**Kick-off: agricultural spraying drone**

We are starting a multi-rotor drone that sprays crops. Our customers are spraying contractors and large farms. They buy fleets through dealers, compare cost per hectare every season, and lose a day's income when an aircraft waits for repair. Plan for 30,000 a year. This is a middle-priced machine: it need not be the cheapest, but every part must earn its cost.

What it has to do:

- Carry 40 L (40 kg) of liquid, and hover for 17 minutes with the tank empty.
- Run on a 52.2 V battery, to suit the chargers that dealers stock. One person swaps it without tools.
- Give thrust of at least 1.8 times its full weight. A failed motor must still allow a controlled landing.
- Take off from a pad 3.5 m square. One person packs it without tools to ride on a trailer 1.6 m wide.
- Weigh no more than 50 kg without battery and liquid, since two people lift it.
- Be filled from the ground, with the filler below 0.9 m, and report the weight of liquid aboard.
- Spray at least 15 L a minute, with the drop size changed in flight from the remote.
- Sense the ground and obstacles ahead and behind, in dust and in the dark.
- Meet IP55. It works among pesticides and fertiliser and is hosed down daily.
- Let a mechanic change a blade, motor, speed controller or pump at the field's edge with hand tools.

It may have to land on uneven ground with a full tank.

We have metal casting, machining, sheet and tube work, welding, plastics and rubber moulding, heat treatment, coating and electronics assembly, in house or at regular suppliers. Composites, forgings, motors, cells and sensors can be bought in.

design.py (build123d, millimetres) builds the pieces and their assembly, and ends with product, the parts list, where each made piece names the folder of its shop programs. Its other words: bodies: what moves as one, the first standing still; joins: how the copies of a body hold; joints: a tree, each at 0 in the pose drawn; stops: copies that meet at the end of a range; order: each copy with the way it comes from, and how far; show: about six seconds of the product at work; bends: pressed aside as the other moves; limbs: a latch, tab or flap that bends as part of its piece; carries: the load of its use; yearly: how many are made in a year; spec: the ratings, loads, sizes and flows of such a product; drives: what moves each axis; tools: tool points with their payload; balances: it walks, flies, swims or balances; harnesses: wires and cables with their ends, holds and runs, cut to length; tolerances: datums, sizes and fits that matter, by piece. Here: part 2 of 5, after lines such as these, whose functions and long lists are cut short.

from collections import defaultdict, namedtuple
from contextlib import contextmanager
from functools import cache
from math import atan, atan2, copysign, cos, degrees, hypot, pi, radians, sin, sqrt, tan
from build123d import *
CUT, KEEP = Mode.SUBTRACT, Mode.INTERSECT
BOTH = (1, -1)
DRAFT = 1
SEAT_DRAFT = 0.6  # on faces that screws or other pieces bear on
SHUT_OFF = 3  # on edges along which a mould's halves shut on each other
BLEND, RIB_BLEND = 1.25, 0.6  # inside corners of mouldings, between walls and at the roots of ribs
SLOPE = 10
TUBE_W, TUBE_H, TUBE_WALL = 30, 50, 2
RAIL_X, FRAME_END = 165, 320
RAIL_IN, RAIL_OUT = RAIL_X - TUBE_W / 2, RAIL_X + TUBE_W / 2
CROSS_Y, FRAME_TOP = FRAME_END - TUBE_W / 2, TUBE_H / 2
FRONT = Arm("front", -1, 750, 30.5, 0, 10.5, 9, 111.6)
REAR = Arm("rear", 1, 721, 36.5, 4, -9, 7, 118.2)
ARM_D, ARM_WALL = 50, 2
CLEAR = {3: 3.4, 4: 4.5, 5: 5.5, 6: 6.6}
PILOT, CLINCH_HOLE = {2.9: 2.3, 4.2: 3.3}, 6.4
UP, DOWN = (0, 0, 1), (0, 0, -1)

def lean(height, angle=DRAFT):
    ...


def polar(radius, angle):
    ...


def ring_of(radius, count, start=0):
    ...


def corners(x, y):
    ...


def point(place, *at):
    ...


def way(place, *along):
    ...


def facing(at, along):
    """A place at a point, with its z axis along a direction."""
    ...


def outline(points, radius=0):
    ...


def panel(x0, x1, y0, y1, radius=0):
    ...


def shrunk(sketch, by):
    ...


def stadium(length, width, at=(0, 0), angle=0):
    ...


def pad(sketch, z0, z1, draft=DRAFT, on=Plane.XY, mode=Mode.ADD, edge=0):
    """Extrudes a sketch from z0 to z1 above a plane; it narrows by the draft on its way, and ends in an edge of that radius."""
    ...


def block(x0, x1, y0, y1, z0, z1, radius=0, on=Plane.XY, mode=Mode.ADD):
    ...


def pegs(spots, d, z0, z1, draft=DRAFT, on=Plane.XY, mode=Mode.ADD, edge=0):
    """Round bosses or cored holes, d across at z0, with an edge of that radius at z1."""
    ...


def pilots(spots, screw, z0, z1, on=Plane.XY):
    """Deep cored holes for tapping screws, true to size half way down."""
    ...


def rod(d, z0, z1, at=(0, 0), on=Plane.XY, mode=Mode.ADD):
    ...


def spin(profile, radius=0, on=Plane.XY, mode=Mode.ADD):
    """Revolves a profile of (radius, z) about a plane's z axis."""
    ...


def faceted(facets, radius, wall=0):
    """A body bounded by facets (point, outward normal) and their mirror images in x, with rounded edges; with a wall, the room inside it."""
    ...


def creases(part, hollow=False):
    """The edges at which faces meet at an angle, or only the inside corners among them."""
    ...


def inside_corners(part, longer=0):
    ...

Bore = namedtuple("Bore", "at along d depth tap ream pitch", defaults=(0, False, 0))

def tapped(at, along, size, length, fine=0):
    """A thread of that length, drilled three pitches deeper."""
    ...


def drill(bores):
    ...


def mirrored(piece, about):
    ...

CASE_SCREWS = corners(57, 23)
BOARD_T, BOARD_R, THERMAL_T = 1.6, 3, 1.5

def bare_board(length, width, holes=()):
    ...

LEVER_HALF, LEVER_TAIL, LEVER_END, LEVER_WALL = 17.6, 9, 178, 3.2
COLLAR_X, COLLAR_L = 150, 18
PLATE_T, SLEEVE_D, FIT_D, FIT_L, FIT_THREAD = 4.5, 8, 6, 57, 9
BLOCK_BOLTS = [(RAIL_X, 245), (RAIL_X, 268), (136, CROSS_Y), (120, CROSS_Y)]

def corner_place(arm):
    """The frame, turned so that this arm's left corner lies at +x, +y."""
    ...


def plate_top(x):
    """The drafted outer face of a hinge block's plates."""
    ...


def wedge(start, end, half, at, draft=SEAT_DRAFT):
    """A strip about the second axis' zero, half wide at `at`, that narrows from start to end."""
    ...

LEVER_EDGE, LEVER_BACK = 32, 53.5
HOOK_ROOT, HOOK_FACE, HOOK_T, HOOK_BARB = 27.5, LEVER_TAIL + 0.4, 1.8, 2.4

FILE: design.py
STOP_Y, STOP_T = LEVER_WALL - LEVER_TAIL, 2.2  # a rib under the wall of the lever's tail stops it past centre


@cache
def make_latch_collar():
    """A square barb springs over the lever's tail, and must be thumbed aside before the lever opens."""
    y, back = HOOK_FACE, HOOK_FACE + HOOK_T
    with BuildPart() as collar:
        pegs([(0, 0)], ARM_D + 6, 0, COLLAR_L, SEAT_DRAFT)
        pad(outline([(22, y), (40.8, y), (40.8, y - HOOK_BARB), (41.8, y - HOOK_BARB), (47, y + 0.4), (53, y + 2.4), (52.4, back + 2.4), (45, back), (22, back)]), 0, COLLAR_L, SEAT_DRAFT)
        pad(outline([(22, -y), (41, -y), (44, -11), (44, -12), (22, -13)]), 0, COLLAR_L, SEAT_DRAFT)
        pad(panel(22, LEVER_EDGE, STOP_Y - STOP_T, STOP_Y), 0, COLLAR_L, SEAT_DRAFT)
        pegs([(0, 0)], ARM_D + 0.45, 0, COLLAR_L, SEAT_DRAFT, mode=CUT)
    return collar.part


@cache
def make_arm_detector():
    with BuildPart() as sensor:
        rod(8, -5, 10)
    return sensor.part


@cache
def make_corner_bolt():
    r, tip = FIT_D / 2 - 0.02, -FIT_L - FIT_THREAD  # shoulder e8
    with BuildPart() as bolt:
        spin([(0, tip), (2, tip), (2.5, tip + 0.5), (2.5, -FIT_L), (r, 0.5 - FIT_L), (r, 0), (5, 0), (5, 4), (4.5, 4.5), (0, 4.5)])
        pad(outline(ring_of(4 / sqrt(3), 6)), 1.5, 4.5, 0, mode=CUT)
    return bolt.part


# ---------------------------------------------------------------- frame and landing gear

CLIP_Y, CLIP_T, CLIP_CENTRE, CLIP_MOUTH = 119, 16, (251, 73), 35
CLIP_SCREWS = (-12, 12)
LOAD_CELLS = [(1, -108), (1, 40), (-1, -62)]  # side and place along the rail
CELL_SCREWS = (-34, -22)
GUIDE_Y, GUIDE_HALF, GUIDE_SCREWS = 183, 49, (-32, 32)
TANK_GUIDES = (-164.5, 71)  # 0.7 clear of the tank's corners
STRAP_AT, STRAP_FOOT = (64, CLIP_SCREWS[0]), 3  # the tank's strap: its screw's place along the side tube and its height
STRAP_SCREWS, STRAP_TOP = [(-13, 0), (13, 0)], 211  # over the tank its halves are screwed to a plate
# The side tubes are extruded with lands inside, in which the screws of guides and clips end short of the cables: the wall (1 is outboard) and the height.
LANDS, LAND_W, LAND_H = [(-1, 0), *((1, z) for z in CLIP_SCREWS)], 8, 3.2
NOSE_SCREWS = [(RAIL_X, -212), (92, -CROSS_Y)]
BULKHEAD_SCREWS = corners(98, 14)
POST_X, POST_H, POST_D = 128, 47, 15  # each arm's harness is tied to a post before it crosses the fold
DECK_SCREWS = (-70, 70)


def side_tube_holes(side):
    pilot, deep = PILOT[4.2], TUBE_WALL + 2
    holes = [Bore((x - RAIL_X, end * y, FRAME_TOP), DOWN, SLEEVE_D, TUBE_H + 2, ream=True) for x, y in BLOCK_BOLTS[:2] for end in BOTH]
    holes += [tapped((side * TUBE_W / 2, end * CLIP_Y, z), (-side, 0, 0), 4, deep + LAND_H) for z in CLIP_SCREWS for end in BOTH]
    holes += [tapped((-side * TUBE_W / 2, y, 0), (side, 0, 0), 4, deep + LAND_H) for y in (*TANK_GUIDES, *(GUIDE_Y + v for v in GUIDE_SCREWS))]
    holes += [Bore((side * (STAND_AT[0] - RAIL_X), STAND_AT[1], FRAME_TOP), DOWN, CLEAR[5], deep)]  # clears the tip of the antenna stand's screw
    holes += [tapped((side * TUBE_W / 2, *STRAP_AT), (-side, 0, 0), 4, deep + LAND_H)]
    return holes + [Bore((0, y, FRAME_TOP), DOWN, pilot, deep) for y in (NOSE_SCREWS[0][1], *(y + v for s, y in LOAD_CELLS if s == side for v in CELL_SCREWS))]


CROSS_TUBE_HOLES = ([Bore((side * x, 0, FRAME_TOP), DOWN, SLEEVE_D, TUBE_H + 2, ream=True) for x, _ in BLOCK_BOLTS[2:] for side in BOTH]
                    + [Bore((x, -TUBE_W / 2, z), (0, 1, 0), PILOT[4.2], TUBE_WALL + 2) for x, z in (*BULKHEAD_SCREWS, (POST_X, 0), (-POST_X, 0))]
                    + [Bore((x, 0, FRAME_TOP), DOWN, PILOT[4.2], TUBE_WALL + 2) for x in (*DECK_SCREWS, NOSE_SCREWS[1][0], -NOSE_SCREWS[1][0])])


def tube_bore(side=0):
    """The corners of a frame tube's bore; a side tube's has lands."""
    x, top, points = TUBE_W / 2 - TUBE_WALL, FRAME_TOP - TUBE_WALL, []
    for wall in BOTH:
        steps = [(x - high, z + edge * LAND_W / 2) for on, z in LANDS if on * side == wall for high, edge in ((0, -1), (LAND_H, -1), (LAND_H, 1), (0, 1))]
        points += [(wall * u, wall * v) for u, v in ((x, -top), *steps, (x, top))]
    return points


def frame_tube(half, on, holes, side=0):
    with BuildPart() as tube:
        block(-TUBE_W / 2, TUBE_W / 2, -FRAME_TOP, FRAME_TOP, -half, half, on=on)
        pad(outline(tube_bore(side)), -half, half, 0, on, CUT)
        drill(holes)
    return tube.part


def make_left_side_tube():
    return frame_tube(FRAME_END, Plane.XZ, side_tube_holes(1), 1)


def make_right_side_tube():
    return frame_tube(FRAME_END, Plane.XZ, side_tube_holes(-1), -1)


@cache
def make_cross_tube():
    return frame_tube(RAIL_IN, Plane.YZ, CROSS_TUBE_HOLES)


CLIP_FOOT = 5
BUFFER_X, BUFFER_D, BUFFER_H = CLIP_CENTRE[0] + 15, 12, 13  # the folded arm is pushed in past two rubber buffers, which give 3 mm each
BUFFERS = [facing((BUFFER_X, CLIP_CENTRE[1] + side * CLIP_MOUTH, 0), (0, -side, 0)) for side in BOTH]
CLIP_HOLES = [Bore((RAIL_OUT, y, 0), (1, 0, 0), 4.5, CLIP_FOOT + 0.5) for y in CLIP_SCREWS] + [tapped(point(seat, 0, 0, -11.3), way(seat, *UP), 4, 13) for seat in BUFFERS]


@cache
def make_clip_buffer():
    with BuildPart() as buffer:
        spin([(0, -10), (2, -10), (2, 0), (BUFFER_D / 2, 0), (BUFFER_D / 2, BUFFER_H - 2), (BUFFER_D / 2 - 2, BUFFER_H), (0, BUFFER_H)])
    return buffer.part


@cache
def make_arm_clip(stock=0):
    """A hook for the folded arm: a web with a rim on both faces."""
    x, y = CLIP_CENTRE
    jaw = [(x + 25, y - CLIP_MOUTH), (x - 10, y - CLIP_MOUTH), (x - 26, y - 14), (x - 26, y + 14), (x - 10, y + CLIP_MOUTH), (x + 25, y + CLIP_MOUTH)]
    rim = outline([(RAIL_OUT, 21), (RAIL_OUT + 12, 21), (x - 14, y - CLIP_MOUTH - 12), (x + 24, y - CLIP_MOUTH - 11), *jaw, (x + 24, y + CLIP_MOUTH + 11), (x - 18, y + CLIP_MOUTH + 12), (x - 40, y + 20), (x - 44, y - 16), (RAIL_OUT, 32)], 4)
    with BuildPart() as pocket:  # the web is thicker round the buffers' studs
        pad(shrunk(rim, 2.6), CLIP_T / 2, 0)
        pad(outline([(RAIL_OUT - 10, 1.5), (BUFFER_X - 9, 1.5), (BUFFER_X - 4, 3.1), (x + 35, 3.1), (x + 35, CLIP_T), (RAIL_OUT - 10, CLIP_T)], 4), -150, 0, 0, Plane.XZ, KEEP)
        fillet(creases(pocket.part).filter_by_position(Axis.Z, 0, 3.2), BLEND)
    with BuildPart() as clip:
        for side in BOTH:
            pad(rim, 0, side * CLIP_T / 2, SEAT_DRAFT)
            pad(panel(RAIL_OUT, RAIL_OUT + CLIP_FOOT, -20, 26), 0, side * CLIP_T / 2, SEAT_DRAFT)
        fillet(inside_corners(clip.part), BLEND)
        add([pocket.part, pocket.part.mirror(Plane.XY)], mode=CUT)
        if not stock:
            drill(CLIP_HOLES)
    return clip.part


@cache
def make_tube_bush():
    """Keeps the cables off the sawn end of a side tube."""
    x, y = TUBE_W / 2 - TUBE_WALL, FRAME_TOP - TUBE_WALL
    bore = lambda more: panel(-x - more, x + more, -y - more, y + more, 2 + more)
    with BuildPart() as bush:
        pad(bore(1.6), 0, 1.5, 3)
        pad(bore(0), 0, -6)
        pad(bore(0.4), -3, -5, 15)
        pad(bore(-0.9), 1.5, -6, mode=CUT)
        for wall, z in LANDS:  # a tab covers the end of each land
            pad(panel(wall * (x - 2), wall * (x + 2), z - LAND_W / 2 - 0.4, z + LAND_W / 2 + 0.4), -6, 0, mode=CUT)
            pad(panel(wall * (x - LAND_H - 0.4), wall * (x + 1), z - LAND_W / 2 - 0.2, z + LAND_W / 2 + 0.2, 1), 0, 1.5, 3)
    return bush.part


POST_HOLES = [Bore((0, POST_D / 2, POST_H - 6), (0, -1, 0), 5, POST_D + 1)]


@cache
def make_harness_post(stock=0):
    r = POST_D / 2
    with BuildPart() as post:
        spin([(2.35, 0), (r - 0.5, 0), (r, POST_H), (r - 2, POST_H), (r - 2.5, 3), (2.35, 3)])
        if not stock:
            drill(POST_HOLES)
    return post.part


BUNG_X, BUNG_T, BUNG_D = -79, 8, ARM_D - 2 * ARM_WALL + 1  # grips the harness in the arm's tip
BUNG_HOLES = [((0, 4), 14.5), ((-1.5, -11.5), 9)]  # harness and hose


@cache
def make_arm_bung():
    with BuildPart() as bung:
        rod(BUNG_D, 0, BUNG_T)
        for spot, d in BUNG_HOLES:
            rod(d, 0, BUNG_T, spot, mode=CUT)
    return bung.part


# The skid's centre line in its own plane: along the aircraft, and up from the ground.
SKID_D, SKID_WALL, SKID_BEND, SKID_LEAN, SKID_X = 25, 2, 65, 7.5, 227
SKID_LINE = [(-312, 438), (-368, 118), (-285, -29), (-124, 82), (196, 82), (378, -28.6), (437, 100), (283, 544)]
CROSSBAR_D, CROSSBAR_WALL = 20, 1.5
TEE_DOWN = {FRONT: 192, REAR: 356}  # from the leg's upper end
SOCKET_D, SOCKET_L, SOCKET_SCREW, SOCKET_BORE = 33, 70, 50, SKID_D + 0.2


@cache
def skid_path():
    with BuildLine(mode=Mode.PRIVATE) as line:
        FilletPolyline(*SKID_LINE, radius=SKID_BEND)
    return line.wire()


def skid_place(side):
    u, v = polar(1, SKID_LEAN)
    return Plane((side * SKID_X, 0, SKID_D / 2), x_dir=(0, 1, 0), z_dir=(u, 0, side * v)).location * Pos(0, -skid_path().bounding_box().min.Y)


def leg_in_skid(arm):
    """The leg's upper end: z runs down the leg, x square to the skid's plane."""
    top, knee = map(Vector, SKID_LINE[:2] if arm is FRONT else SKID_LINE[:-3:-1])
    return Plane(top, x_dir=UP, z_dir=knee - top).location


SKID_HOLES = [Bore(point(leg_in_skid(arm), SKID_D / 2, 0, SOCKET_SCREW), DOWN, CLEAR[4], SKID_D + 1) for arm in (FRONT, REAR)]


@cache
def make_skid():
    with BuildPart() as skid:
        with BuildSketch(Plane(leg_in_skid(FRONT))):
            Circle(SKID_D / 2)
            Circle(SKID_D / 2 - SKID_WALL, mode=CUT)
        sweep(path=skid_path())
        drill(SKID_HOLES)
    return skid.part


FLANGE_T, GUSSET_ANGLE, BRACKET_GATE = 6.5, {FRONT: 22, REAR: -62}, (111, 305)


def bracket_seat(arm):
    """The underside of the left hinge block, in the leg bracket: x and y as in the frame's corner."""
    return Plane((skid_place(1) * leg_in_skid(arm)).inverse() * corner_place(arm) * Pos(RAIL_OUT, 0, -arm.end * plate_top(RAIL_OUT)) * Rot(0, arm.end * SEAT_DRAFT, 0) * Pos(-RAIL_OUT, 0, 0))


def web_relief(arm, mode):
    """Clears the hinge block's web."""
    deep = {FRONT: 20, REAR: 13}[arm]
    pad(panel(RAIL_OUT - 0.7 - lean(deep, 15), 400, 100, 500), 0, -arm.end * deep, 15, bracket_seat(arm), mode)


def bracket_holes(arm):
    corner = (skid_place(1) * leg_in_skid(arm)).inverse() * corner_place(arm)
    return ([Bore((SOCKET_D / 2 + 2, 0, SOCKET_SCREW), (-1, 0, 0), CLEAR[4], 8), tapped((-SOCKET_D / 2 - 2, 0, SOCKET_SCREW), (1, 0, 0), 4, 8)]
            + [tapped(point(corner, x, y, -arm.end * plate_top(x)), way(corner, 0, 0, -arm.end), 5, FLANGE_T + 2) for x, y in BLOCK_BOLTS])


@cache
def leg_bracket(arm, stock=0):
    seat, above = bracket_seat(arm), -70
    plan = lambda x, y: tuple(point(seat.location, x, y, 0))[:2]
    with BuildPart() as flange:
        pad(outline([plan(x, y) for x, y in ((179, 234), (152, 234), (138, 290), (109, 293), (109, 317), (160, 324), (186, 314), (186, 280))], 6), above, 60)
        x, y = plan(*BRACKET_GATE)
        pad(panel(x - 2.3, x + 2, y - 4.5, y + 4.5), above, 60, SEAT_DRAFT)  # land for the gate
        block(80, 220, 200, 350, 0, -arm.end * FLANGE_T, on=seat, mode=KEEP)
    with BuildPart() as gusset:
        pad(panel(-46, 0, -4.6, 4.6), above, 42)
        pad(outline([(-46, above), (-46, -4), (-15, 42), (0, 42), (0, above)]), -5, 5, 0, Plane.XZ, KEEP)
    with BuildPart() as bracket:
        pegs([(0, 0)], SOCKET_D - 1 + 2 * lean(SOCKET_L - above), above, SOCKET_L)
        land = SOCKET_D / 2 + 2 + lean(SOCKET_SCREW - above, SEAT_DRAFT)
        pad(panel(-land, land, -5.5, 5.5, 2), above, SOCKET_SCREW + 7, SEAT_DRAFT)
        add(gusset.part.rotate(Axis.Z, GUSSET_ANGLE[arm]))
        block(0, 350, 150, 450, 0, arm.end * 120, on=seat, mode=CUT)
        add(flange.part)
        web_relief(arm, CUT)
        pegs([(0, 0)], SKID_D - 0.8, SOCKET_L, -40, 0.8, mode=CUT)
        pegs([(0, 0)], SOCKET_BORE + 1.6, SOCKET_L, SOCKET_L - 3, 30, mode=CUT)  # lead-in
        if not stock:
            rod(SOCKET_BORE, 0, SOCKET_L, mode=CUT)
            drill(bracket_holes(arm))
    return bracket.part


def make_front_left_leg_bracket():
    return leg_bracket(FRONT)


def make_rear_left_leg_bracket():
    return leg_bracket(REAR)


def make_front_right_leg_bracket():
    return mirrored(leg_bracket(FRONT), Plane.YZ)


def make_rear_right_leg_bracket():
    return mirrored(leg_bracket(REAR), Plane.YZ)


def tee_centre(arm, side):
    return point(skid_place(side) * leg_in_skid(arm), 0, 0, TEE_DOWN[arm])


# A tee: x runs along the crossbar from the leg's axis, y up.
TEE_LEAN, TEE_HALF, TEE_REACH, TEE_WALL, TEE_GAP, TEE_BOSS = 7.2, 30, 48, 2.5, 0.3, 12.5
TEE_SCREWS = [(22, 18), (17.5, -18)]
BAR_START = 16


def tee_half(threaded):
    leg = Plane(facing((0, 0, 0), (*polar(1, 90 - TEE_LEAN), 0)))
    with BuildPart() as tee:
        rod(SKID_D + 2 * TEE_WALL, -TEE_HALF, TEE_HALF, on=leg)
        rod(CROSSBAR_D + 2 * TEE_WALL, 0, TEE_REACH, on=Plane.YZ)
        block(-40, 60, -50, 50, -20, TEE_GAP, mode=CUT)
        pad(outline([(4, 27), (22, 26), (44, 8), (44, -8), (16, -28), (-2, -27)], 3), TEE_GAP, TEE_GAP + TEE_WALL, 3)
        pegs(TEE_SCREWS, 7.5, TEE_GAP, TEE_BOSS if threaded else 4, 2)
        rod(SKID_D + 0.1, -40, 40, on=leg, mode=CUT)
        rod(CROSSBAR_D, 0, 60, on=Plane.YZ, mode=CUT)
        pegs([(34, 0)], 4.8, CROSSBAR_D / 2 + 1, CROSSBAR_D / 2 - 2.5, 2)  # keys into the crossbar
        if threaded:
            pilots(TEE_SCREWS, 2.9, TEE_BOSS, TEE_GAP)
        else:
            pegs(TEE_SCREWS, 3.2, TEE_GAP, TEE_BOSS, 0, mode=CUT)
    return tee.part


@cache
def make_tee_cover():
    return tee_half(False)


@cache
def make_tee_body():
    return mirrored(tee_half(True), Plane.XY)


def crossbar_half(arm):
    return round(tee_centre(arm, 1).X - BAR_START)


def crossbar_holes(arm):
    holes = [Bore((side * (tee_centre(arm, 1).X - 34), 0, CROSSBAR_D / 2), DOWN, 5, CROSSBAR_D + 1) for side in BOTH]
    y, z = polar(CROSSBAR_D / 2, HANGER_SWING - 90)
    return holes + [Bore((HANGER_X + HANGER_L / 2, y, z), (0, -y, -z), PILOT[4.2], 4)] * (arm is REAR)


def crossbar(arm):
    half = crossbar_half(arm)
    with BuildPart() as bar:
        rod(CROSSBAR_D, -half, half, on=Plane.YZ)
        rod(CROSSBAR_D - 2 * CROSSBAR_WALL, -half, half, on=Plane.YZ, mode=CUT)
        drill(crossbar_holes(arm))
    return bar.part


def make_front_crossbar():
    return crossbar(FRONT)


def make_rear_crossbar():
    return crossbar(REAR)


# ---------------------------------------------------------------- nose, in the frame's axes

SHELL = 2.5
NOSE_HALF, NOSE_TOP, NOSE_SEAM, NOSE_FRONT, NOSE_REAR = 147, 82, 36, -445, -187
NOSE_TOP_FACETS = [((0, 0, NOSE_TOP), UP), ((0, 0, 0), DOWN), ((0, NOSE_FRONT, NOSE_SEAM), (0, -1, 0.02)), ((0, -120, 0), (0, 1, 0)),
                   ((NOSE_HALF, NOSE_FRONT, NOSE_SEAM), (1, -0.36, 0.06)), ((188, 0, NOSE_SEAM), (1, 0, 0.05)), ((153, 0, NOSE_TOP), (1, 0, 0.95))]
NOSE_EDGE = 8
TANK_NOTCH = [(-88, -224), (88, -224), (142, NOSE_REAR), (220, NOSE_REAR), (220, -100), (-220, -100), (-220, NOSE_REAR), (-142, NOSE_REAR)]
RADAR_D, RADAR_H, RADAR_BAND, RADAR_WALL = 116, 151, 24, 2
RADAR_SEAT = Pos(0, -351, 100) * Rot(-SLOPE, 0, 0)
RADAR_SCREWS = ring_of(36, 3, 90)
EYE = (66, -421, 95)
EYE_LOOK, EYE_D = (0, -cos(radians(25)), sin(radians(25))), 14
BROW_FACETS = [((0, -380, 101), UP), ((0, -351, 97), (0, 0.18, 1)), ((0, 0, 50), DOWN), ((0, -428, NOSE_TOP), (0, -1, 0.8)), ((92, -400, NOSE_TOP), (1, 0.3, 0.7)), ((0, -330, NOSE_TOP), (0, 1, 0.5))]
EYE_FACETS = [((0, 0, 0), EYE_LOOK), ((12, 0, 0), (1, 0, 0.1)), ((0, 5, 11), (0, 0.2, 1)), ((0, 0, -40), DOWN), ((0, 40, 0), (0, 1, 0.3))]
NOSE_TOP_HOLES = ([Bore((side * EYE[0], *EYE[1:]), -Vector(EYE_LOOK), EYE_D, 4) for side in BOTH]
                  + [Bore(point(RADAR_SEAT, x, y, 12), way(RADAR_SEAT, *DOWN), d, 17) for (x, y), d in zip([*RADAR_SCREWS, (0, 0)], [CLEAR[4]] * 3 + [18])])
HATCH_SCREWS, HATCH_EAR_T = [(side * 153, 58) for side in BOTH], 3
NOSE_TOP_HOLES += [Bore((x, NOSE_FRONT, z), (0, 1, 0), PILOT[2.9], 5) for x, z in HATCH_SCREWS]
TOOTH_Y, TONGUE_Z, TONGUE_ROOT = NOSE_FRONT + 5.5, 72.3, -479  # a tooth under the nose's lip clicks into the hatch's tongue
TONGUE_W, TONGUE_T, TONGUE_TIP = 28, 2.8, TOOTH_Y + 9  # its tip is a ramp that passes under the tooth
NOSE_WELLS = [(side * x, y) for x, y in NOSE_SCREWS for side in BOTH]


@cache
def nose_top_body(inset):
    with BuildPart() as plinth:
        spin([(0, -45), (RADAR_D / 2 + 20 - inset, -45), (RADAR_D / 2 + 3 - 0.7 * inset, -inset), (0, -inset)], on=Plane(RADAR_SEAT * Rot(0, 0, 90)))
        fillet(creases(plinth.part).sort_by(Axis.Z)[-1], 2 - 0.3 * inset)
    with BuildPart() as body:
        add(faceted(NOSE_TOP_FACETS, NOSE_EDGE, inset))
        add(faceted(BROW_FACETS, NOSE_EDGE, inset))
        fillet(inside_corners(body.part), BLEND + 0.5)
        add(plinth.part)
        fillet(inside_corners(body.part), BLEND)
        add([Pos(side * EYE[0], *EYE[1:]) * faceted(EYE_FACETS, 5, inset) for side in BOTH])
    return body.part


def nose_top_openings(mode):
    pad(outline([(-137, 10), (137, 10), (134, 73), (-134, 73)], 8), -NOSE_FRONT - 6, 460, 0, Plane.XZ, mode)  # for the hatch
    pad(outline([(-350, 20), (-262, 20), (-278, 48), (-340, 48)], 4), -200, 200, 0, Plane.YZ, mode)  # over the hinge blocks


@cache
def make_nose_top(stock=0):
    with BuildPart() as pillars:
        pegs(NOSE_WELLS, 16.5, NOSE_TOP, FRAME_TOP)
        add(faceted(NOSE_TOP_FACETS, NOSE_EDGE, SHELL / 2), mode=KEEP)
    with BuildPart() as shell:
        add(nose_top_body(0))
        for x, z in HATCH_SCREWS:
            with BuildPart():
                pad(panel(x - copysign(14.5, x), x + copysign(6, x), NOSE_FRONT - 0.45, NOSE_FRONT + 4), NOSE_SEAM, z + 6, SEAT_DRAFT)
                pad(panel(x - copysign(30, x), x + copysign(6.2, x), 0, z + 5.8, 6), 430, 460, 0, Plane.XZ, KEEP)
        add(nose_top_body(SHELL), mode=CUT)
        block(-250, 250, -500, 0, -20, NOSE_SEAM, mode=CUT)
        pad(outline(TANK_NOTCH, 10), 100, 20, mode=CUT)
        nose_top_openings(CUT)
        add(pillars.part)
        fillet(inside_corners(shell.part) & shell.edges(Select.LAST), RIB_BLEND)
        spin([(0, NOSE_TOP - 2), (3, NOSE_TOP - 2), (2.8, TONGUE_Z - 0.2), (1.2, TONGUE_Z - 2.1), (0, TONGUE_Z - 2.1)], on=Plane(Pos(0, TOOTH_Y)))
        pegs(NOSE_WELLS, 12.5, NOSE_TOP, FRAME_TOP + SHELL, mode=CUT, edge=1)
        pegs(NOSE_WELLS, 4.7, FRAME_TOP + SHELL, FRAME_TOP, mode=CUT)
        if not stock:
            drill(NOSE_TOP_HOLES)
    return shell.part


BELLY, CHIN = -38, -58
TUB_FACETS = [((0, 0, 95), UP), ((0, NOSE_FRONT, CHIN), (0, 0.1, -1)), ((0, -500, 0), (0, -1, 0)), ((0, -FRAME_END, 0), (0, 1, 0)),
              ((NOSE_HALF, NOSE_FRONT, 0), (1, 0.02, 0)), ((110, -FRAME_END, 0), (0.55, 1, 0)), ((NOSE_HALF, NOSE_FRONT, -38), (1, 0.05, -0.45))]
HATCH_AXIS, KNUCKLE_X, KNUCKLE_W, HATCH_PIN_D = (-450, -64), 108, 24, 3
NOSE_BOARD, NOSE_BOARD_Z, NOSE_BOARD_HOLES = (128, 84), 14, [(x, y) for x in (-58, 58) for y in (-36, 14)]
BOSS_H = 8
# The shells only shed water. Each distribution board lies in a well that is filled with resin up to the skirts of its sealed sockets.
POT_GAP, POT_WALL, POT_COVER = 1, 2, 5
POT_H = BOSS_H + BOARD_T + POT_COVER + 1
TERMINAL_X = 81
ANTENNA = (109, -382)
COVER_SCREWS = [(-408, -14), (-408, 14)]
STEREO_Y, STEREO_SCREWS = -418, (-40, 40)
CHIN_SEAT = Pos(0, NOSE_FRONT, CHIN) * Rot(degrees(atan(0.1)), 0, 0) * Pos(0, -NOSE_FRONT, 0)
BELLY_SEAT = Pos(0, NOSE_FRONT, BELLY) * Rot(DRAFT, 0, 0) * Pos(0, STEREO_Y - NOSE_FRONT, 0)


def flank_seat(side):
    """The tub's side wall: z points out of it."""
    return Plane((side * NOSE_HALF, NOSE_FRONT, 0), x_dir=(-side * 0.02, 1, 0), z_dir=(side, 0.02, 0)).location * Pos(-NOSE_FRONT, 0, 0)

TUB_HOLES = ([Bore(point(CHIN_SEAT, side * ANTENNA[0], ANTENNA[1], 0), way(CHIN_SEAT, *UP), 8.1, 4) for side in BOTH]
             + [Bore(point(BELLY_SEAT, x, y, 0), way(BELLY_SEAT, *UP), d, 4) for x, y, d in ((STEREO_SCREWS[0], 0, CLEAR[3]), (STEREO_SCREWS[1], 0, CLEAR[3]), (15, 0, 12), (-32, 30, 12), (32, 30, 12))]
             + [Bore(point(flank_seat(side), y, z, 0), way(flank_seat(side), *DOWN), 3.2, 4) for y, z in COVER_SCREWS for side in BOTH]
             + [Bore((side * (KNUCKLE_X + KNUCKLE_W / 2 + 1), *HATCH_AXIS), (-side, 0, 0), HATCH_PIN_D + 0.2, KNUCKLE_W + 2) for side in BOTH])


def tunnel(inset, y0, y1, draft):
    """The raised middle of the belly, which leaves room for the cameras."""
    top = BELLY + inset
    pad(outline([(-62 - inset / 2, top), (62 + inset / 2, top), (142 + inset / 2, top - 60), (-142 - inset / 2, top - 60)], 8 + inset), -y0, -y1, draft, Plane.XZ, CUT)


@cache
def tub_body(inset):
    with BuildPart() as body:
        add(faceted(TUB_FACETS, NOSE_EDGE, inset))
        tunnel(inset + lean(-300 - NOSE_FRONT), -300, -520, DRAFT)
        fillet(creases(body.part), 1 + SHELL - inset)
    return body.part


TUB_WINDOW = (111.5, 27, -396)  # from x outward, half its height, its front end
# The side walls rise aft inside the nose's top, and the mould parts along their edges: y and z of the rim.
TUB_RIM = [(y, NOSE_SEAM + lean(y - NOSE_FRONT - 12, SHUT_OFF)) for y in (-460, -338)] + [(-332, NOSE_SEAM - 1.3), (-300, NOSE_SEAM - 1.7)]


def tub_windows():
    for side in BOTH:
        pad(panel(side * TUB_WINDOW[0], side * 170, -TUB_WINDOW[1], TUB_WINDOW[1], 6), 310, -TUB_WINDOW[2], SHUT_OFF, Plane.XZ, CUT)


def pot_plan(board, z, more):
    x, y = board[0] / 2 + POT_GAP + more, board[1] / 2 + POT_GAP + more
    return panel(-x, x, z - y, z + y, BOARD_R + POT_GAP + more)


def pot_wall(board, z, floor):
    """The wall round a board; floor is a plane on the bottom of its well."""
    pad(pot_plan(board, z, POT_WALL), 0, POT_H, SEAT_DRAFT, floor)
    pad(pot_plan(board, z, 0), POT_H, 0, SEAT_DRAFT, floor, CUT, BLEND)


def board_potting(board, z, holes, sockets):
    with BuildPart() as resin:
        pad(pot_plan(board, z, -0.03), POT_H - 1, 0, SEAT_DRAFT, edge=BLEND)
        add(Pos(0, z, BOSS_H) * bare_board(*board), mode=CUT)
        pegs([(x, z + y) for x, y in holes], 6.6, 0, BOSS_H + BOARD_T + 2.5, 0, mode=CUT)
        for socket in sockets.values():
            (x, y), (u, v0, v1) = socket.at, SOCKET_ROOM[socket.kind]
            block(x - u, x + u, z + y + v0, z + y + v1, BOSS_H, POT_H, mode=CUT)
    return resin.part


def make_nose_potting():
    return board_potting(NOSE_BOARD, NOSE_BOARD_Z, NOSE_BOARD_HOLES, NOSE_SOCKETS)


NOSE_FLOOR = Plane.XZ.offset(FRAME_END + SHELL)


@cache
def make_nose_tub(stock=0):
    wall, (y, z) = FRAME_END + SHELL, HATCH_AXIS
    bosses = [(x, NOSE_BOARD_Z + v) for x, v in NOSE_BOARD_HOLES] + [(side * TERMINAL_X, v) for side in BOTH for v in (-26, 26)]
    above_rim = outline([*TUB_RIM, (TUB_RIM[-1][0], 100), (TUB_RIM[0][0], 100)])
    with BuildPart() as root:  # blends the board's well into the rear wall
        pad(pot_plan(NOSE_BOARD, NOSE_BOARD_Z, POT_WALL + 1.5), 0, -0.5, 0, NOSE_FLOOR)
        pot_wall(NOSE_BOARD, NOSE_BOARD_Z, NOSE_FLOOR)
        fillet(inside_corners(root.part), BLEND)
        pad(above_rim, -200, 200, 0, Plane.YZ, CUT)
    with BuildPart() as tub:
        add(tub_body(0))
        for side in BOTH:  # knuckles for the hatch: two fins each
            for x in (side * KNUCKLE_X - KNUCKLE_W / 2, side * KNUCKLE_X + KNUCKLE_W / 2 - 3.5):
                pad(panel(x, x + 3.5, z - 4, CHIN + 2), -NOSE_FRONT, -NOSE_FRONT - 14, on=Plane.XZ)
                with BuildPart():
                    pad(panel(x, x + 3.5, z - 4, CHIN + 2), -NOSE_FRONT, 4 - y, on=Plane.XZ)
                    pad(stadium(24, 8, (y + 8, z)), -130, 130, 0, Plane.YZ, KEEP)
        with BuildPart(mode=CUT):
            block(-200, 200, -520, NOSE_FRONT, z + 4.5, 100)
            block(-200, 200, -520, y - 4.5, -100, 0)
        add(tub_body(SHELL), mode=CUT)
        pad(above_rim, -200, 200, 0, Plane.YZ, CUT)
        tub_windows()
        pad(pot_plan(NOSE_BOARD, NOSE_BOARD_Z, POT_WALL), 0, -SHELL, SEAT_DRAFT, NOSE_FLOOR)
        pot_wall(NOSE_BOARD, NOSE_BOARD_Z, NOSE_FLOOR)
        add(root.part)
        pegs(bosses, 6.5, wall, wall + BOSS_H, on=Plane.XZ)
        fillet(inside_corners(tub.part) & tub.edges(Select.LAST), RIB_BLEND)
        pegs(bosses, PILOT[2.9], wall + BOSS_H, wall - 0.5, 0, Plane.XZ, CUT)
        pegs(BULKHEAD_SCREWS, 4.7, wall, FRAME_END, on=Plane.XZ, mode=CUT)
        if not stock:
            drill(TUB_HOLES)
    return tub.part


HATCH_RIM = NOSE_FRONT - 0.5
HATCH_FACETS = [((0, HATCH_RIM, NOSE_TOP), (0, -0.1, 1)), ((0, HATCH_RIM, CHIN + 0.5), (0, -0.1, -1)), ((0, -400, 0), (0, 1, 0)), ((0, -484, NOSE_TOP), (0, -1, -0.09)),
                ((73, -484, NOSE_TOP), (0.2, -1, -0.09)), ((NOSE_HALF, HATCH_RIM, 0), (1, -0.1, 0)), ((NOSE_HALF, HATCH_RIM, -38), (1, -0.1, -0.45)), ((NOSE_HALF, HATCH_RIM, 70), (1, -0.15, 1))]
LAMP, LAMP_FACE, LAMP_L, LAMP_W, LED_PITCH, LENS_D = (107, 56), -481, 62, 32, 32, 20
LAMP_SCREWS = [(-16, -24), (16, -24)]
LAMP_BACK = LAMP_FACE + 22
HATCH_FORK = KNUCKLE_W / 2 + 0.5
HATCH_HOLES = [Bore((side * KNUCKLE_X + cheek * (HATCH_FORK + 5), *HATCH_AXIS), (-cheek, 0, 0), HATCH_PIN_D - 0.1, 8) for side in BOTH for cheek in BOTH]
HATCH_HOLES += [Bore((0, TOOTH_Y, TONGUE_Z - 0.4), DOWN, 5.5, 4)]


@cache
def hatch_body(inset):
    with BuildPart() as body:
        add(faceted(HATCH_FACETS, NOSE_EDGE, inset))
        tunnel(inset + lean(HATCH_RIM + 500), -500, -390, DRAFT)
        fillet(creases(body.part), 1 + SHELL - inset)
        for side in BOTH:
            pad(stadium(LAMP_L + 11 - 2 * inset, LAMP_W + 11 - 2 * inset, (side * LAMP[0], LAMP[1])), 455, -LAMP_FACE - inset, 4, Plane.XZ, edge=2 - 0.4 * inset)
        if not inset:
            fillet(inside_corners(body.part), RIB_BLEND)
    return body.part


@cache
def make_hatch(stock=0):
    y, z = HATCH_AXIS
    spots = [(side * LAMP[0] + u, LAMP[1] + v) for u, v in LAMP_SCREWS for side in BOTH]
    with BuildPart() as bosses:
        pegs(spots, 7, 490, -LAMP_BACK, on=Plane.XZ)
        add(hatch_body(SHELL / 2), mode=KEEP)
    with BuildPart() as hatch:
        add(hatch_body(0))
        for side in BOTH:
            for x in (side * KNUCKLE_X - HATCH_FORK - 4, side * KNUCKLE_X + HATCH_FORK):
                with BuildPart():
                    pad(panel(x, x + 4, z - 5, CHIN + 6), -HATCH_RIM, 5 - y, on=Plane.XZ)
                    pad(panel(y - 4.5, y + 4.6, z - 4.5, z + 20, 4.4), -130, 130, 0, Plane.YZ, KEEP)
        for u, v in HATCH_SCREWS:
            pad(stadium(24, 11.5, (u - copysign(6.2, u), v)), -HATCH_RIM, HATCH_EAR_T - HATCH_RIM, 3, Plane.XZ)
        add(hatch_body(SHELL), mode=CUT)
        block(-200, 200, HATCH_RIM, -380, -100, 100, mode=CUT)
        add(bosses.part)
        fillet(inside_corners(hatch.part) & hatch.edges(Select.LAST), RIB_BLEND)
        pegs(spots, PILOT[2.9], -LAMP_BACK, 8.6 - LAMP_BACK, 0, Plane.XZ, CUT)
        for side in BOTH:
            pad(stadium(LAMP_L + 0.3, LAMP_W + 0.3, (side * LAMP[0], LAMP[1])), -LAMP_FACE - SHELL, 3 - LAMP_FACE, on=Plane.XZ, mode=CUT)
        block(-6.3, 6.3, HATCH_RIM - 1.3, HATCH_RIM, NOSE_TOP - 1, NOSE_TOP + 0.1)  # land for the gate
        with BuildPart():
            pad(panel(-TONGUE_W / 2, TONGUE_W / 2, TONGUE_Z - TONGUE_T, TONGUE_Z), 481.5, -TONGUE_TIP, SEAT_DRAFT, Plane.XZ)
            pad(outline([(TOOTH_Y + 2, TONGUE_Z), (TONGUE_TIP + 1, TONGUE_Z - 2), (TONGUE_TIP + 1, TONGUE_Z)]), -10, 10, 0, Plane.YZ, CUT)
        pegs(HATCH_SCREWS, 3.4, -HATCH_RIM, HATCH_EAR_T - HATCH_RIM, 0, Plane.XZ, CUT)
        if not stock:
            drill(HATCH_HOLES)
    return hatch.part


def hatch_lining(side, x, z):
    """A place on the inner face of the hatch's cheek: z points into the nose, y up."""
    (x0, y0, z0), (u, v, w) = HATCH_FACETS[4]
    return Plane((side * x, y0 - (u * (x - x0) + w * (z - z0)) / v, z), x_dir=(v, -side * u, 0), z_dir=(-side * u, -v, -w)).offset(SHELL).location


BEZEL_H = LAMP_BACK - LAMP_FACE + 1
LEDS = [(side * LED_PITCH / 2, 0) for side in BOTH]
LAMP_BOARD, LAMP_BOARD_Y = (60, 46), -7


@cache
def make_lamp_bezel():
    with BuildPart() as bezel:
        pad(stadium(LAMP_L + 0.6, LAMP_W + 0.6), 0, BEZEL_H)
        pad(stadium(LAMP_L - 3.4, LAMP_W - 3.4), 0, BEZEL_H - 2, mode=CUT)
        pegs(LEDS, LENS_D + 0.15, BEZEL_H - 2, BEZEL_H, mode=CUT)
    return bezel.part


@cache
def make_lamp_lens():
    with BuildPart() as lens:
        spin([(0, 4), (3.5, 4), (8, 10), (LENS_D / 2, BEZEL_H - 3), (11, BEZEL_H - 3), (11, BEZEL_H - 2), (LENS_D / 2, BEZEL_H - 2), (LENS_D / 2, BEZEL_H), (0, BEZEL_H + 0.5)])
    return lens.part


@cache
def make_lamp_board():
    return bare_board(*LAMP_BOARD, [(x, y - LAMP_BOARD_Y) for x, y in LAMP_SCREWS])


def make_nose_board():
    return bare_board(*NOSE_BOARD, NOSE_BOARD_HOLES)


COVER_H, COVER_Y = 38, (-420, -380)


def cable_cover_body(inset):
    with BuildPart() as body:
        pad(panel(COVER_Y[0] + inset, -340, inset - 29, 29 - inset, 9 - inset), 0, COVER_H - inset, 3)
        fillet(body.edges().group_by(Axis.Z)[-1], 6 - inset)
    return body.part


def cable_cover_mouth():
    pad(panel(COVER_Y[1], -300, -50, 50), COVER_H + 1, 0, 8, mode=CUT)


@cache
def make_cable_cover():
    with BuildPart() as cover:
        add(cable_cover_body(0))
        add(cable_cover_body(2), mode=CUT)
        cable_cover_mouth()
        pegs(COVER_SCREWS, 6.8, COVER_H - 1.5, 0, SEAT_DRAFT)
        pilots(COVER_SCREWS, 2.9, 0, 20)
    return cover.part


@cache
def make_stereo_camera():
    with BuildPart() as camera:
        spin([(0, -9), (EYE_D / 2 - 2, -9), (EYE_D / 2 - 0.05, -3), (EYE_D / 2 - 0.05, 0), (8.5, 0), (8.5, 2), (5, 2), (3, 3), (0, 3.4)])
    return camera.part


STEREO_H, GIMBAL_SCREWS = 24, (-12, 12)
CAMERA_DROP, GIMBAL_X, CAMERA_SCREW_X = 44, -46, -17


@cache
def make_stereo_bar():
    with BuildPart() as bar:
        block(-54, 54, -13, 13, -10, 0, 4)
        pad(stadium(140, 16, (0, 8 - STEREO_H)), -15, 22, 0, Plane.XZ)
        pegs([(side * 60, 8 - STEREO_H) for side in BOTH], 13, 22, 25, 10, Plane.XZ)
        pegs([(x, 0) for x in STEREO_SCREWS], 3, 0, -8, 0, mode=CUT)
        pegs([(x, 0) for x in GIMBAL_SCREWS], 3, -STEREO_H, 8 - STEREO_H, 0, mode=CUT)
    return bar.part


GIMBAL_HOLES = [Bore((x, 0, 0), DOWN, CLEAR[3], 5) for x in GIMBAL_SCREWS]


def gimbal_flange(x):
    """The flange's thickness: all its draft is on the underside."""
    return 3 - lean(x, 2 * SEAT_DRAFT)


@cache
def make_gimbal_bracket(stock=0):
    with BuildPart() as bracket:
        pad(panel(-14, 14, -CAMERA_DROP, 5), GIMBAL_X, 20, on=Plane.YZ)
        pad(outline([(GIMBAL_X, 0), (20, 0), (20, -gimbal_flange(20)), (GIMBAL_X + 3, -gimbal_flange(GIMBAL_X + 3)), (GIMBAL_X + 3, -30), (GIMBAL_X, -30)]), -15, 15, 0, Plane.XZ, KEEP)
        fillet(inside_corners(bracket.part), BLEND)
        pegs([(0, -CAMERA_DROP)], 46, GIMBAL_X, GIMBAL_X + 22, 1.5, Plane.YZ)
        pegs([(0, -CAMERA_DROP)], 41, GIMBAL_X + 22, GIMBAL_X + 3, 1.5, Plane.YZ, CUT, BLEND)
        pegs([(side * 9, -CAMERA_DROP) for side in BOTH], CLEAR[3], GIMBAL_X + 3, GIMBAL_X, 1.5, Plane.YZ, CUT)
        pad(panel(15, 30, -CAMERA_DROP - 5, 5 - CAMERA_DROP), GIMBAL_X + 23, GIMBAL_X + 3, 1.5, Plane.YZ, CUT)
        if not stock:
            drill(GIMBAL_HOLES)
    return bracket.part


@cache
def make_gimbal_motor():
    with BuildPart() as motor:
        rod(35, 0, 14)
        pegs([(side * 9, 0) for side in BOTH], 3, 0, 7, 0, mode=CUT)
        rod(8.1, 4, 14, mode=CUT)
    return motor.part


@cache
def make_gimbal_rotor():
    with BuildPart() as rotor:
        spin([(0, 4.1), (4, 4.1), (4, 14.1), (17.5, 14.1), (17.5, 21), (6, 21), (6, 31), (0, 31)])
        block(4.5, 7, -7, 7, 21, 31, mode=CUT)
    return rotor.part


@cache
def make_fpv_camera():
    with BuildPart() as camera:
        Box(44, 42, 40)
        fillet(camera.edges().filter_by(Axis.X), 13)
        spin([(0, 20), (16, 20), (15, 29), (11, 29), (10, 27), (0, 28.5)], on=Plane.XZ)
        with BuildPart(mode=CUT):
            rod(12.04, -22, -11.5, on=Plane.YZ)
            block(4.52, 7, -7, 7, -22, -11.5, on=Plane.YZ, mode=CUT)
        rod(3, -4, -21, (CAMERA_SCREW_X, 0), Plane.XZ, CUT)
    return camera.part


@cache
def make_link_antenna():
    with BuildPart() as antenna:
        spin([(0, 8), (4, 8), (4, 0), (8, 0), (7, -14), (5.5, -18), (5, -106), (3, -109), (0, -109)])
    return antenna.part


DECK = (-135, 135, -287, -228)
DECK_T, DECK_TONGUE = 2, 80
AVIONICS_AT, RADIO_AT = (-70, -258), (92, -258)
RADIO_SCREWS = [(-36, 0), (36, 0)]
DECK_OUTLINE = [(DECK[0], DECK[3]), (DECK[0], DECK[2]), (-DECK_TONGUE, DECK[2]), (-DECK_TONGUE, 2 - FRAME_END), (DECK_TONGUE, 2 - FRAME_END), (DECK_TONGUE, DECK[2]), (DECK[1], DECK[2]), (DECK[1], DECK[3])]
DECK_HOLES = ([((x, -CROSS_Y), 4.5) for x in DECK_SCREWS] + [((AVIONICS_AT[0] + x, AVIONICS_AT[1] + y), CLEAR[3]) for x, y in CASE_SCREWS]
              + [((RADIO_AT[0] + x, RADIO_AT[1] + y), PILOT[2.9]) for x, y in RADIO_SCREWS])
DECK_Z = FRAME_TOP + 5  # on spacers, clear of the hinge blocks


def make_avionics_deck():
    with BuildPart() as deck:
        pad(outline(DECK_OUTLINE, 3), 0, DECK_T, 0)
        for spot, d in DECK_HOLES:
            rod(d, 0, DECK_T, spot, mode=CUT)
    return deck.part


DAMPER_H = 15  # four carry the flight controller at about 20 Hz, well under the blades' 50 to 80


@cache
def make_avionics_damper():
    with BuildPart() as damper:
        spin([(0, -6), (1.5, -6), (1.5, 0), (4.5, 0), (4.5, DAMPER_H), (1.5, DAMPER_H), (1.5, DAMPER_H - 8), (0, DAMPER_H - 8)])
    return damper.part


@cache
def make_terminal_cap():
    with BuildPart() as cap:
        spin([(4.75, 0), (5.75, 0), (5.6, 7.8), (5, 8.6), (0, 8.6), (0, 7.7), (4.6, 7.7), (4.65, 2), (4.75, 1.5)])
    return cap.part


def make_radio_module():
    with BuildPart() as module:
        block(-40, 40, -12, 12, 0, 2, 3)
        block(-31, 31, -24, 24, 0, 26, 4)
        for k in range(-4, 5):
            block(6 * k - 1, 6 * k + 1, -22, 22, 26, 31)
        pegs(RADIO_SCREWS, 3.2, 0, 2, 0, mode=CUT)
    return module.part


@cache
def make_power_terminal():
    """Two poles, each a brass block that takes two ring lugs."""
    with BuildPart() as terminal:
        block(-11, 11, -30, 30, 0, 3, 3)
        block(-11, 11, -1, 1, 3, 14)
        for side in BOTH:
            block(-9, 9, side * 4, side * 20, 3, 10, 2)
            rod(5, 10, 20, (0, side * 12))
        pegs([(0, -26), (0, 26)], 3.2, 0, 3, 0, mode=CUT)
    return terminal.part


# ---------------------------------------------------------------- radars

@cache
def make_radar_base():
    r = RADAR_D / 2 + 1
    with BuildPart() as base:
        spin([(9, 0), (r + 0.5, 0), (r, RADAR_BAND), (r - RADAR_WALL - 0.1, RADAR_BAND), (r - RADAR_WALL - 0.2, RADAR_BAND + 5), (r - 3.4, RADAR_BAND + 5), (r - 3.8, SHELL), (9, SHELL)])
        fillet(inside_corners(base.part).sort_by(Axis.Z)[0], BLEND)
        pegs(RADAR_SCREWS, CLEAR[4], 0, SHELL, 0, mode=CUT)
    return base.part


def radome_body(inset):
    with BuildPart() as body:
        pegs([(0, 0)], RADAR_D + 2 - 2 * inset, RADAR_BAND, RADAR_H - inset, 0.7)
        fillet(body.edges().sort_by(Axis.Z)[-1], 5 - inset)
    return body.part


@cache
def make_radome():
    with BuildPart() as dome:
        add(radome_body(0))
        add(radome_body(RADAR_WALL), mode=CUT)
    return dome.part


@cache
def make_radar_sensor():
    with BuildPart() as sensor:
        rod(88, 0, 26)
        rod(24, 26, 34)
        block(-46, 46, -9, 9, 34, 138, 3)
        pegs(RADAR_SCREWS, 4, 0, 10, 0, mode=CUT)
    return sensor.part


HANGER_X, HANGER_L, HANGER_DROP, HANGER_SWING = 62, 34, 73, 27
HANGER_HOLES = [Bore((13.8 - lean(HANGER_L / 2, SEAT_DRAFT), HANGER_DROP, HANGER_L / 2), (-1, 0, 0), 4.5, 6)]


@cache
def make_radar_hanger(stock=0):
    with BuildPart() as hanger:
        pegs([(0, 0)], 100, 0, HANGER_L)
        pad(panel(-13.8, 13.8, 40, HANGER_DROP + 13.8, 9), 0, HANGER_L, SEAT_DRAFT)
        fillet(inside_corners(hanger.part), BLEND)
        pegs([(0, 0)], 94, HANGER_L, 3, mode=CUT, edge=BLEND)
        pad(outline([(-10.5, 48.5), (0, 50.5), (10.5, 48.5), (10.5, 65.5), (5, 60.4), (-5, 60.4), (-10.5, 65.5)], 2), HANGER_L, 3, mode=CUT, edge=BLEND)
        pegs([(0, HANGER_DROP)], CROSSBAR_D + 0.25 + 2 * lean(HANGER_L, SEAT_DRAFT), HANGER_L, 0, SEAT_DRAFT, mode=CUT)
        pegs(RADAR_SCREWS, CLEAR[4], 0, 3, 0, mode=CUT)
        rod(18, 0, 3, mode=CUT)
        if not stock:
            drill(HANGER_HOLES)
    return hanger.part


# ---------------------------------------------------------------- tail and battery, in the frame's axes

TAIL_HALF, TAIL_TOP, TAIL_LOW, TAIL_END = 148, 72, -104, 415
TAIL_RIM = FRAME_END + 12
TAIL_FACETS = [((0, TAIL_RIM, TAIL_TOP), (0, 0.06, 1)), ((0, TAIL_RIM, TAIL_LOW), (0, 0.06, -1)), ((0, 280, 0), (0, -1, 0)), ((TAIL_HALF, TAIL_RIM, 0), (1, 0.04, 0)),
               ((0, TAIL_END + 5, -5), (0, 1, 0.12)), ((0, TAIL_END + 5, -5), (0, 1, -0.26)), ((TAIL_HALF, TAIL_END - 16, 0), (1, 1, 0))]
TAIL_WELLS = [(side * 112, -62) for side in BOTH]
TAIL_POST = 362
TAIL_WINDOW, HEAD_NOTCH = (27, 392), (62.2, 367.5)
TRAY = (108, -98, 26)  # half the width of its waist, its lower edge and its sill under the battery's head
TRAY_WINGS = (60.5, 136, 33, 68)  # they shut the cover's front on both sides of the head: from x to x, from z to z
TAIL_FLOOR = Plane((0, FRAME_END + 3, 0), x_dir=(-1, 0, 0), z_dir=(0, 1, 0))
WELL_SCREWS, WELL_EAR = [(side * 68, 44) for side in BOTH], 333
DATA_AT, DATA_W, DATA_T, DATA_TOP = (21, 350), 14, 4, 50  # the plug for the battery's data contacts
FUSE_AT = (84, -27)
TAIL_BOARD, TAIL_BOARD_Z, TAIL_BOARD_HOLES = (190, 56), -66, corners(89, 22)
BAR_T, BAR_W, BAR_HALF, BLADE_X, BLADE_W, BLADE_TOP = 4, 20, 72, 21, 30, 58
BUS = {1: (330, 12), -1: (344, -18)}  # plus and minus: the y of each bar's front face, and its height
BAR_SCREWS, BAR_TERMINALS, BAR_TAP = (-10, 10), (-62, -42, 42, 62), 25


def tail_openings(mode):
    pad(panel(-180, 180, -TAIL_WINDOW[0], TAIL_WINDOW[0]), -TAIL_RIM, -TAIL_WINDOW[1], SHUT_OFF, Plane.XZ, mode)
    pad(panel(-HEAD_NOTCH[0], HEAD_NOTCH[0], 50, 100), -TAIL_RIM, -HEAD_NOTCH[1], SHUT_OFF, Plane.XZ, mode)


@cache
def make_tail_cover():
    with BuildPart() as wells:
        pegs(TAIL_WELLS, 16, -TAIL_END, -TAIL_POST, on=Plane.XZ)
        add(faceted(TAIL_FACETS, 12, SHELL / 2), mode=KEEP)
    with BuildPart() as cover:
        add(faceted(TAIL_FACETS, 12))
        add(faceted(TAIL_FACETS, 12, SHELL), mode=CUT)
        block(-200, 200, 250, TAIL_RIM, -150, 100, mode=CUT)
        tail_openings(CUT)
        block(-12.3, 12.3, TAIL_RIM, TAIL_RIM + 1.3, TAIL_LOW - 0.1, TAIL_LOW + 1)  # land for the gate
        add(wells.part)
        fillet(inside_corners(cover.part) & cover.edges(Select.LAST), BLEND)
        pegs(TAIL_WELLS, 12, -TAIL_END, -TAIL_POST - SHELL, on=Plane.XZ, mode=CUT, edge=RIB_BLEND)
        pegs(TAIL_WELLS, 4.7, -TAIL_POST - SHELL, -TAIL_POST, on=Plane.XZ, mode=CUT)
    return cover.part


def make_power_tray():
    x, low, top = TRAY
    face = -FRAME_END - 3
    with BuildPart() as tray:
        inner, outer, under, over = TRAY_WINGS
        half = [(inner, top), (inner, over), (outer, over), (outer, under), (x, under), (x, -42), (x + 16, -48), (x + 16, low)]
        plan = outline(half + [(-u, v) for u, v in half[::-1]], 2.8)
        pad(plan, -FRAME_END, face - 6, on=Plane.XZ)
        pad(shrunk(plan, 2.2), face - 6, face, on=Plane.XZ, mode=CUT)
        pot_wall(TAIL_BOARD, TAIL_BOARD_Z, TAIL_FLOOR)
        posts = [([(u, TAIL_BOARD_Z + v) for u, v in TAIL_BOARD_HOLES], 2.9, BOSS_H - face), (TAIL_WELLS, 4.2, TAIL_POST), (WELL_SCREWS, 4.2, WELL_EAR)]
        posts += [([(u, z) for u in BAR_SCREWS], 4.2, y) for y, z in BUS.values()]
        for spots, screw, y in posts:
            pegs(spots, 2 * screw + 0.4 + 2 * lean(y + face, SEAT_DRAFT), face, -y, SEAT_DRAFT, Plane.XZ)
            pilots(spots, screw, -y, -FRAME_END if y + face < 25 else 13 - y, Plane.XZ)
        pegs(TAIL_WELLS, 5.6, -FRAME_END, 12 - TAIL_POST, on=Plane.XZ, mode=CUT)
        pegs(BULKHEAD_SCREWS, 4.7, face, -FRAME_END, on=Plane.XZ, mode=CUT)
    return tray.part


WELL_TOP, WELL_FLOOR, HEAD_GASKET_T = TRAY_WINGS[3], TRAY[2] + SHELL, 2.2
WELL_FRONT = Plane((0, FRAME_END + 0.2, WELL_TOP), z_dir=(0, *polar(1, SHUT_OFF)))
WELL_HOLES = [Bore((x, WELL_EAR + 3, z), (0, -1, 0), 4.5, 4) for x, z in WELL_SCREWS]


def well_room(more, mode):
    x = HEAD_HALF + 1.3 + more
    pad(panel(-x, x, FRAME_END - 20, PACK_Y + HEAD_END + 1.3 + more, 3 + more), WELL_TOP, WELL_FLOOR - more, SEAT_DRAFT, mode=mode, edge=BLEND + more)


def make_contact_well(stock=0):
    """Roofs the bus bars under the battery's head, and drains forward. Only the blades and the data plug stand in it, and they are dead once the battery is out."""
    x, sill = HEAD_HALF + 3.7, TRAY[2]
    with BuildPart() as well:
        pad(panel(-x, x, FRAME_END, PACK_Y + HEAD_END + 3.7), WELL_TOP, sill, SEAT_DRAFT)
        split(bisect_by=WELL_FRONT)
        chamfer(well.edges().group_by(Axis.Z)[0].filter_by(Axis.Y), 1.2)
        for u, z in WELL_SCREWS:
            pad(panel(u - copysign(10, u), u + copysign(6.5, u), WELL_EAR - 0.25, WELL_EAR + 3.2), WELL_TOP, z - 7, SEAT_DRAFT)
        fillet(inside_corners(well.part, 10), BLEND)
        well_room(0, CUT)
        for pole, (y, _) in BUS.items():
            block(pole * BLADE_X - BLADE_W / 2 - 0.1, pole * BLADE_X + BLADE_W / 2 + 0.1, y - 0.1, y + BAR_T + 0.1, sill, WELL_FLOOR, mode=CUT)
        pad(stadium(12.1, 6.1, DATA_AT), sill, WELL_FLOOR, 0, mode=CUT)
        if not stock:
            drill(WELL_HOLES)
    return well.part


HEAD_GASKET = ((51, FRAME_END + 2.5, 361, 5), (44, FRAME_END + 7, 356, 3))  # outline and window: half width, from y to y, radius


def make_head_gasket():
    with BuildPart() as gasket:  # the battery's weight seals the contacts on it
        for (x, y0, y1, radius), mode in zip(HEAD_GASKET, (Mode.ADD, CUT)):
            block(-x, x, y0, y1, 0, HEAD_GASKET_T, radius, mode=mode)
    return gasket.part


def make_data_plug():
    top = DATA_TOP - WELL_FLOOR
    with BuildPart() as plug:
        pad(stadium(12, 6), -6, 0, 0)
        block(-9, 9, -4.5, 4.5, 0, 1, 2)
        block(-DATA_W / 2, DATA_W / 2, -DATA_T / 2, DATA_T / 2, 1, top - 3)
        pad(panel(-DATA_W / 2, DATA_W / 2, -DATA_T / 2, DATA_T / 2), top - 3, top, 25)
    return plug.part


def make_supply_fuse():
    with BuildPart() as holder:
        block(-14, 14, -6, 6, 0, 11, 2)
        block(-11, 11, -4.5, 4.5, 11, 16, 3)
    return holder.part


def bar_outline(pole):
    x0, x1, top, half = pole * BLADE_X - BLADE_W / 2, pole * BLADE_X + BLADE_W / 2, BLADE_TOP - BUS[pole][1], BAR_W / 2
    return [(-BAR_HALF, -half), (BAR_HALF, -half), (BAR_HALF, half), (x1, half), (x1, top), (x0, top), (x0, half), (-BAR_HALF, half)]


def bar_terminals(pole):
    return (*BAR_TERMINALS, pole * BAR_TAP)


def bar_holes(pole):
    return [((x, 0), 4.5) for x in BAR_SCREWS] + [((x, 0), CLINCH_HOLE) for x in bar_terminals(pole)]


def bus_bar(pole):
    with BuildPart() as bar:
        pad(outline(bar_outline(pole), 3), 0, BAR_T, 0)
        for spot, d in bar_holes(pole):
            rod(d, 0, BAR_T, spot, mode=CUT)
    return bar.part


def make_plus_bus_bar():
    return bus_bar(1)


def make_minus_bus_bar():
    return bus_bar(-1)


def make_tail_board():
    x, y = TAIL_SOCKETS["inlet"].at
    with BuildPart() as board:
        add(bare_board(*TAIL_BOARD, TAIL_BOARD_HOLES))
        pegs([(x + side * 3, y) for side in BOTH], 2.1, 0, BOARD_T, 0, mode=CUT)  # for the supply leads
    return board.part


def make_tail_potting():
    return board_potting(TAIL_BOARD, TAIL_BOARD_Z, TAIL_BOARD_HOLES, TAIL_SOCKETS)


STAND_AT, STAND_H, RTK_D, RTK_H = (160, 312), 46, 36, 30
RTK_SPIGOT = 8
RTK_SCREW = facing((-19.95, 0, STAND_H - 4.5), (-1, 0, 0))
STAND_HOLES = [Bore(RTK_SCREW.position, way(RTK_SCREW, *DOWN), CLEAR[3], 4)]


def stand_slot(mode):
    pad(panel(-4, 4, 10, 25), STAND_H, 14, SHUT_OFF, mode=mode)


@cache
def make_antenna_stand(stock=0):
    with BuildPart() as stand:
        spin([(2.3, 0), (18.8, 0), (20, STAND_H), (17.5, STAND_H), (16.6, SHELL), (2.3, SHELL)])
        fillet(inside_corners(stand.part), BLEND)
        stand_slot(CUT)
        if not stock:
            drill(STAND_HOLES)
    return stand.part


@cache
def make_rtk_antenna():
    with BuildPart() as antenna:
        spin([(0, -RTK_SPIGOT), (17.25, -RTK_SPIGOT), (17.4, 0), (RTK_D / 2 + 1, 0), (RTK_D / 2, RTK_H - 2), (RTK_D / 2 - 2, RTK_H), (0, RTK_H)])
        rod(3, -10, 0, on=Plane(Pos(0, 0, -STAND_H) * RTK_SCREW), mode=CUT)
    return antenna.part


# The battery: x and z as in the frame, y from its middle.
PACK_Y, PACK_X, PACK_T, PACK_LOW, PACK_RIM, PACK_TOP, PACK_LEDGE = 213, 130, 76, -240, 70, 88, 45
HEAD_HALF, HEAD_END, HEAD_LOW, LEDGE_X = 56, 150, 30, 147
PACK_SCREWS = corners(138, 60)
PACK_PLAN = [(LEDGE_X, -PACK_T), (LEDGE_X, PACK_T), (HEAD_HALF, PACK_T), (HEAD_HALF, HEAD_END), (-HEAD_HALF, HEAD_END), (-HEAD_HALF, PACK_T), (-LEDGE_X, PACK_T), (-LEDGE_X, -PACK_T)]
PACK_FOOT = 8  # tapered, so that it finds the bay
PACK_STEP = 0.5  # the collar stands proud of the long walls
KEEL_Y, KEEL_HALF, KEEL_H = GUIDE_Y - PACK_Y, 14, 9  # a pointed keel on each end runs in the guides, and keys the battery
HANDLE_X, HANDLE_H, BUTTON_AT = 70, 34, (0, 50)


@cache
def pack_body(inset):
    """Body, head, keels and the collar with its ledges; all corners are round, at an even wall."""
    edge, less = BLEND + SHELL - inset, inset + PACK_STEP
    half = lambda z: KEEL_HALF - lean(PACK_RIM - z, SEAT_DRAFT)
    tip = [(6, PACK_LOW + 5), *((half(z), z) for z in (PACK_LOW + 22, PACK_RIM + 20))]
    with BuildPart() as keels:
        pad(shrunk(outline([(KEEL_Y + y, z) for y, z in tip] + [(KEEL_Y - y, z) for y, z in tip[::-1]], 5), inset), -LEDGE_X, LEDGE_X, 0, Plane.YZ)
        pad(wedge(PACK_LOW, PACK_RIM + 30, PACK_X + KEEL_H - inset, PACK_RIM, -SEAT_DRAFT), -PACK_T, PACK_T, 0, Plane.ZX, KEEP)
        fillet(creases(keels.part), edge)
        split(bisect_by=Plane.XY.offset(PACK_RIM), keep=Keep.BOTTOM)
    with BuildPart() as body:
        plan = lambda by: panel(by - PACK_X, PACK_X - by, by + PACK_STEP - PACK_T, PACK_T - PACK_STEP - by, 12 - by)
        pad(plan(inset), PACK_RIM, PACK_LOW, SEAT_DRAFT)
        pad(plan(inset + lean(PACK_RIM - PACK_LOW, SEAT_DRAFT)), PACK_LOW, PACK_LOW - PACK_FOOT + inset, 32, edge=edge)
        pad(panel(less - HEAD_HALF, HEAD_HALF - less, 0, HEAD_END - less, 8 - less), PACK_RIM, HEAD_LOW + inset, SEAT_DRAFT, edge=edge)
        add(keels.part)
        fillet(inside_corners(body.part), BLEND + 0.5 + inset)
        pad(shrunk(outline(PACK_PLAN, 8), inset), PACK_RIM, PACK_LEDGE + inset, SEAT_DRAFT, edge=edge)
        fillet(inside_corners(body.part), BLEND + inset)
    return body.part


def blade_slots(play, z0, z1, draft=0):
    """For both power blades and the data plug."""
    for x, y, wide in [(pole * BLADE_X, y + BAR_T / 2, BLADE_W) for pole, (y, _) in BUS.items()] + [(*DATA_AT, DATA_W)]:
        u, v = wide / 2 + 1 + play, BAR_T / 2 + play
        pad(panel(x - u, x + u, y - PACK_Y - v, y - PACK_Y + v), z0, z1, draft, mode=CUT)


def make_battery_case():
    floor = PACK_LOW - PACK_FOOT + SHELL
    with BuildPart() as case:
        add(pack_body(0))
        add(pack_body(SHELL), mode=CUT)
        pegs(PACK_SCREWS, 8.8, PACK_LEDGE + SHELL, PACK_RIM, SEAT_DRAFT)
        for k in range(-3, 3):  # the cells stand on ribs
            pad(panel(40 * k + 19.1, 40 * k + 20.9, -64, 64), floor, PACK_LOW + SHELL, SEAT_DRAFT)
        fillet(inside_corners(case.part, 20), RIB_BLEND)
        pilots(PACK_SCREWS, 4.2, PACK_RIM, PACK_LEDGE + SHELL)
        blade_slots(2.2, HEAD_LOW, HEAD_LOW + SHELL)
    return case.part


def lid_body(inset):
    with BuildPart() as body:
        pad(shrunk(outline(PACK_PLAN, 8), inset), PACK_RIM, PACK_TOP - inset, 8, edge=SHELL + 0.5 - inset)
    return body.part
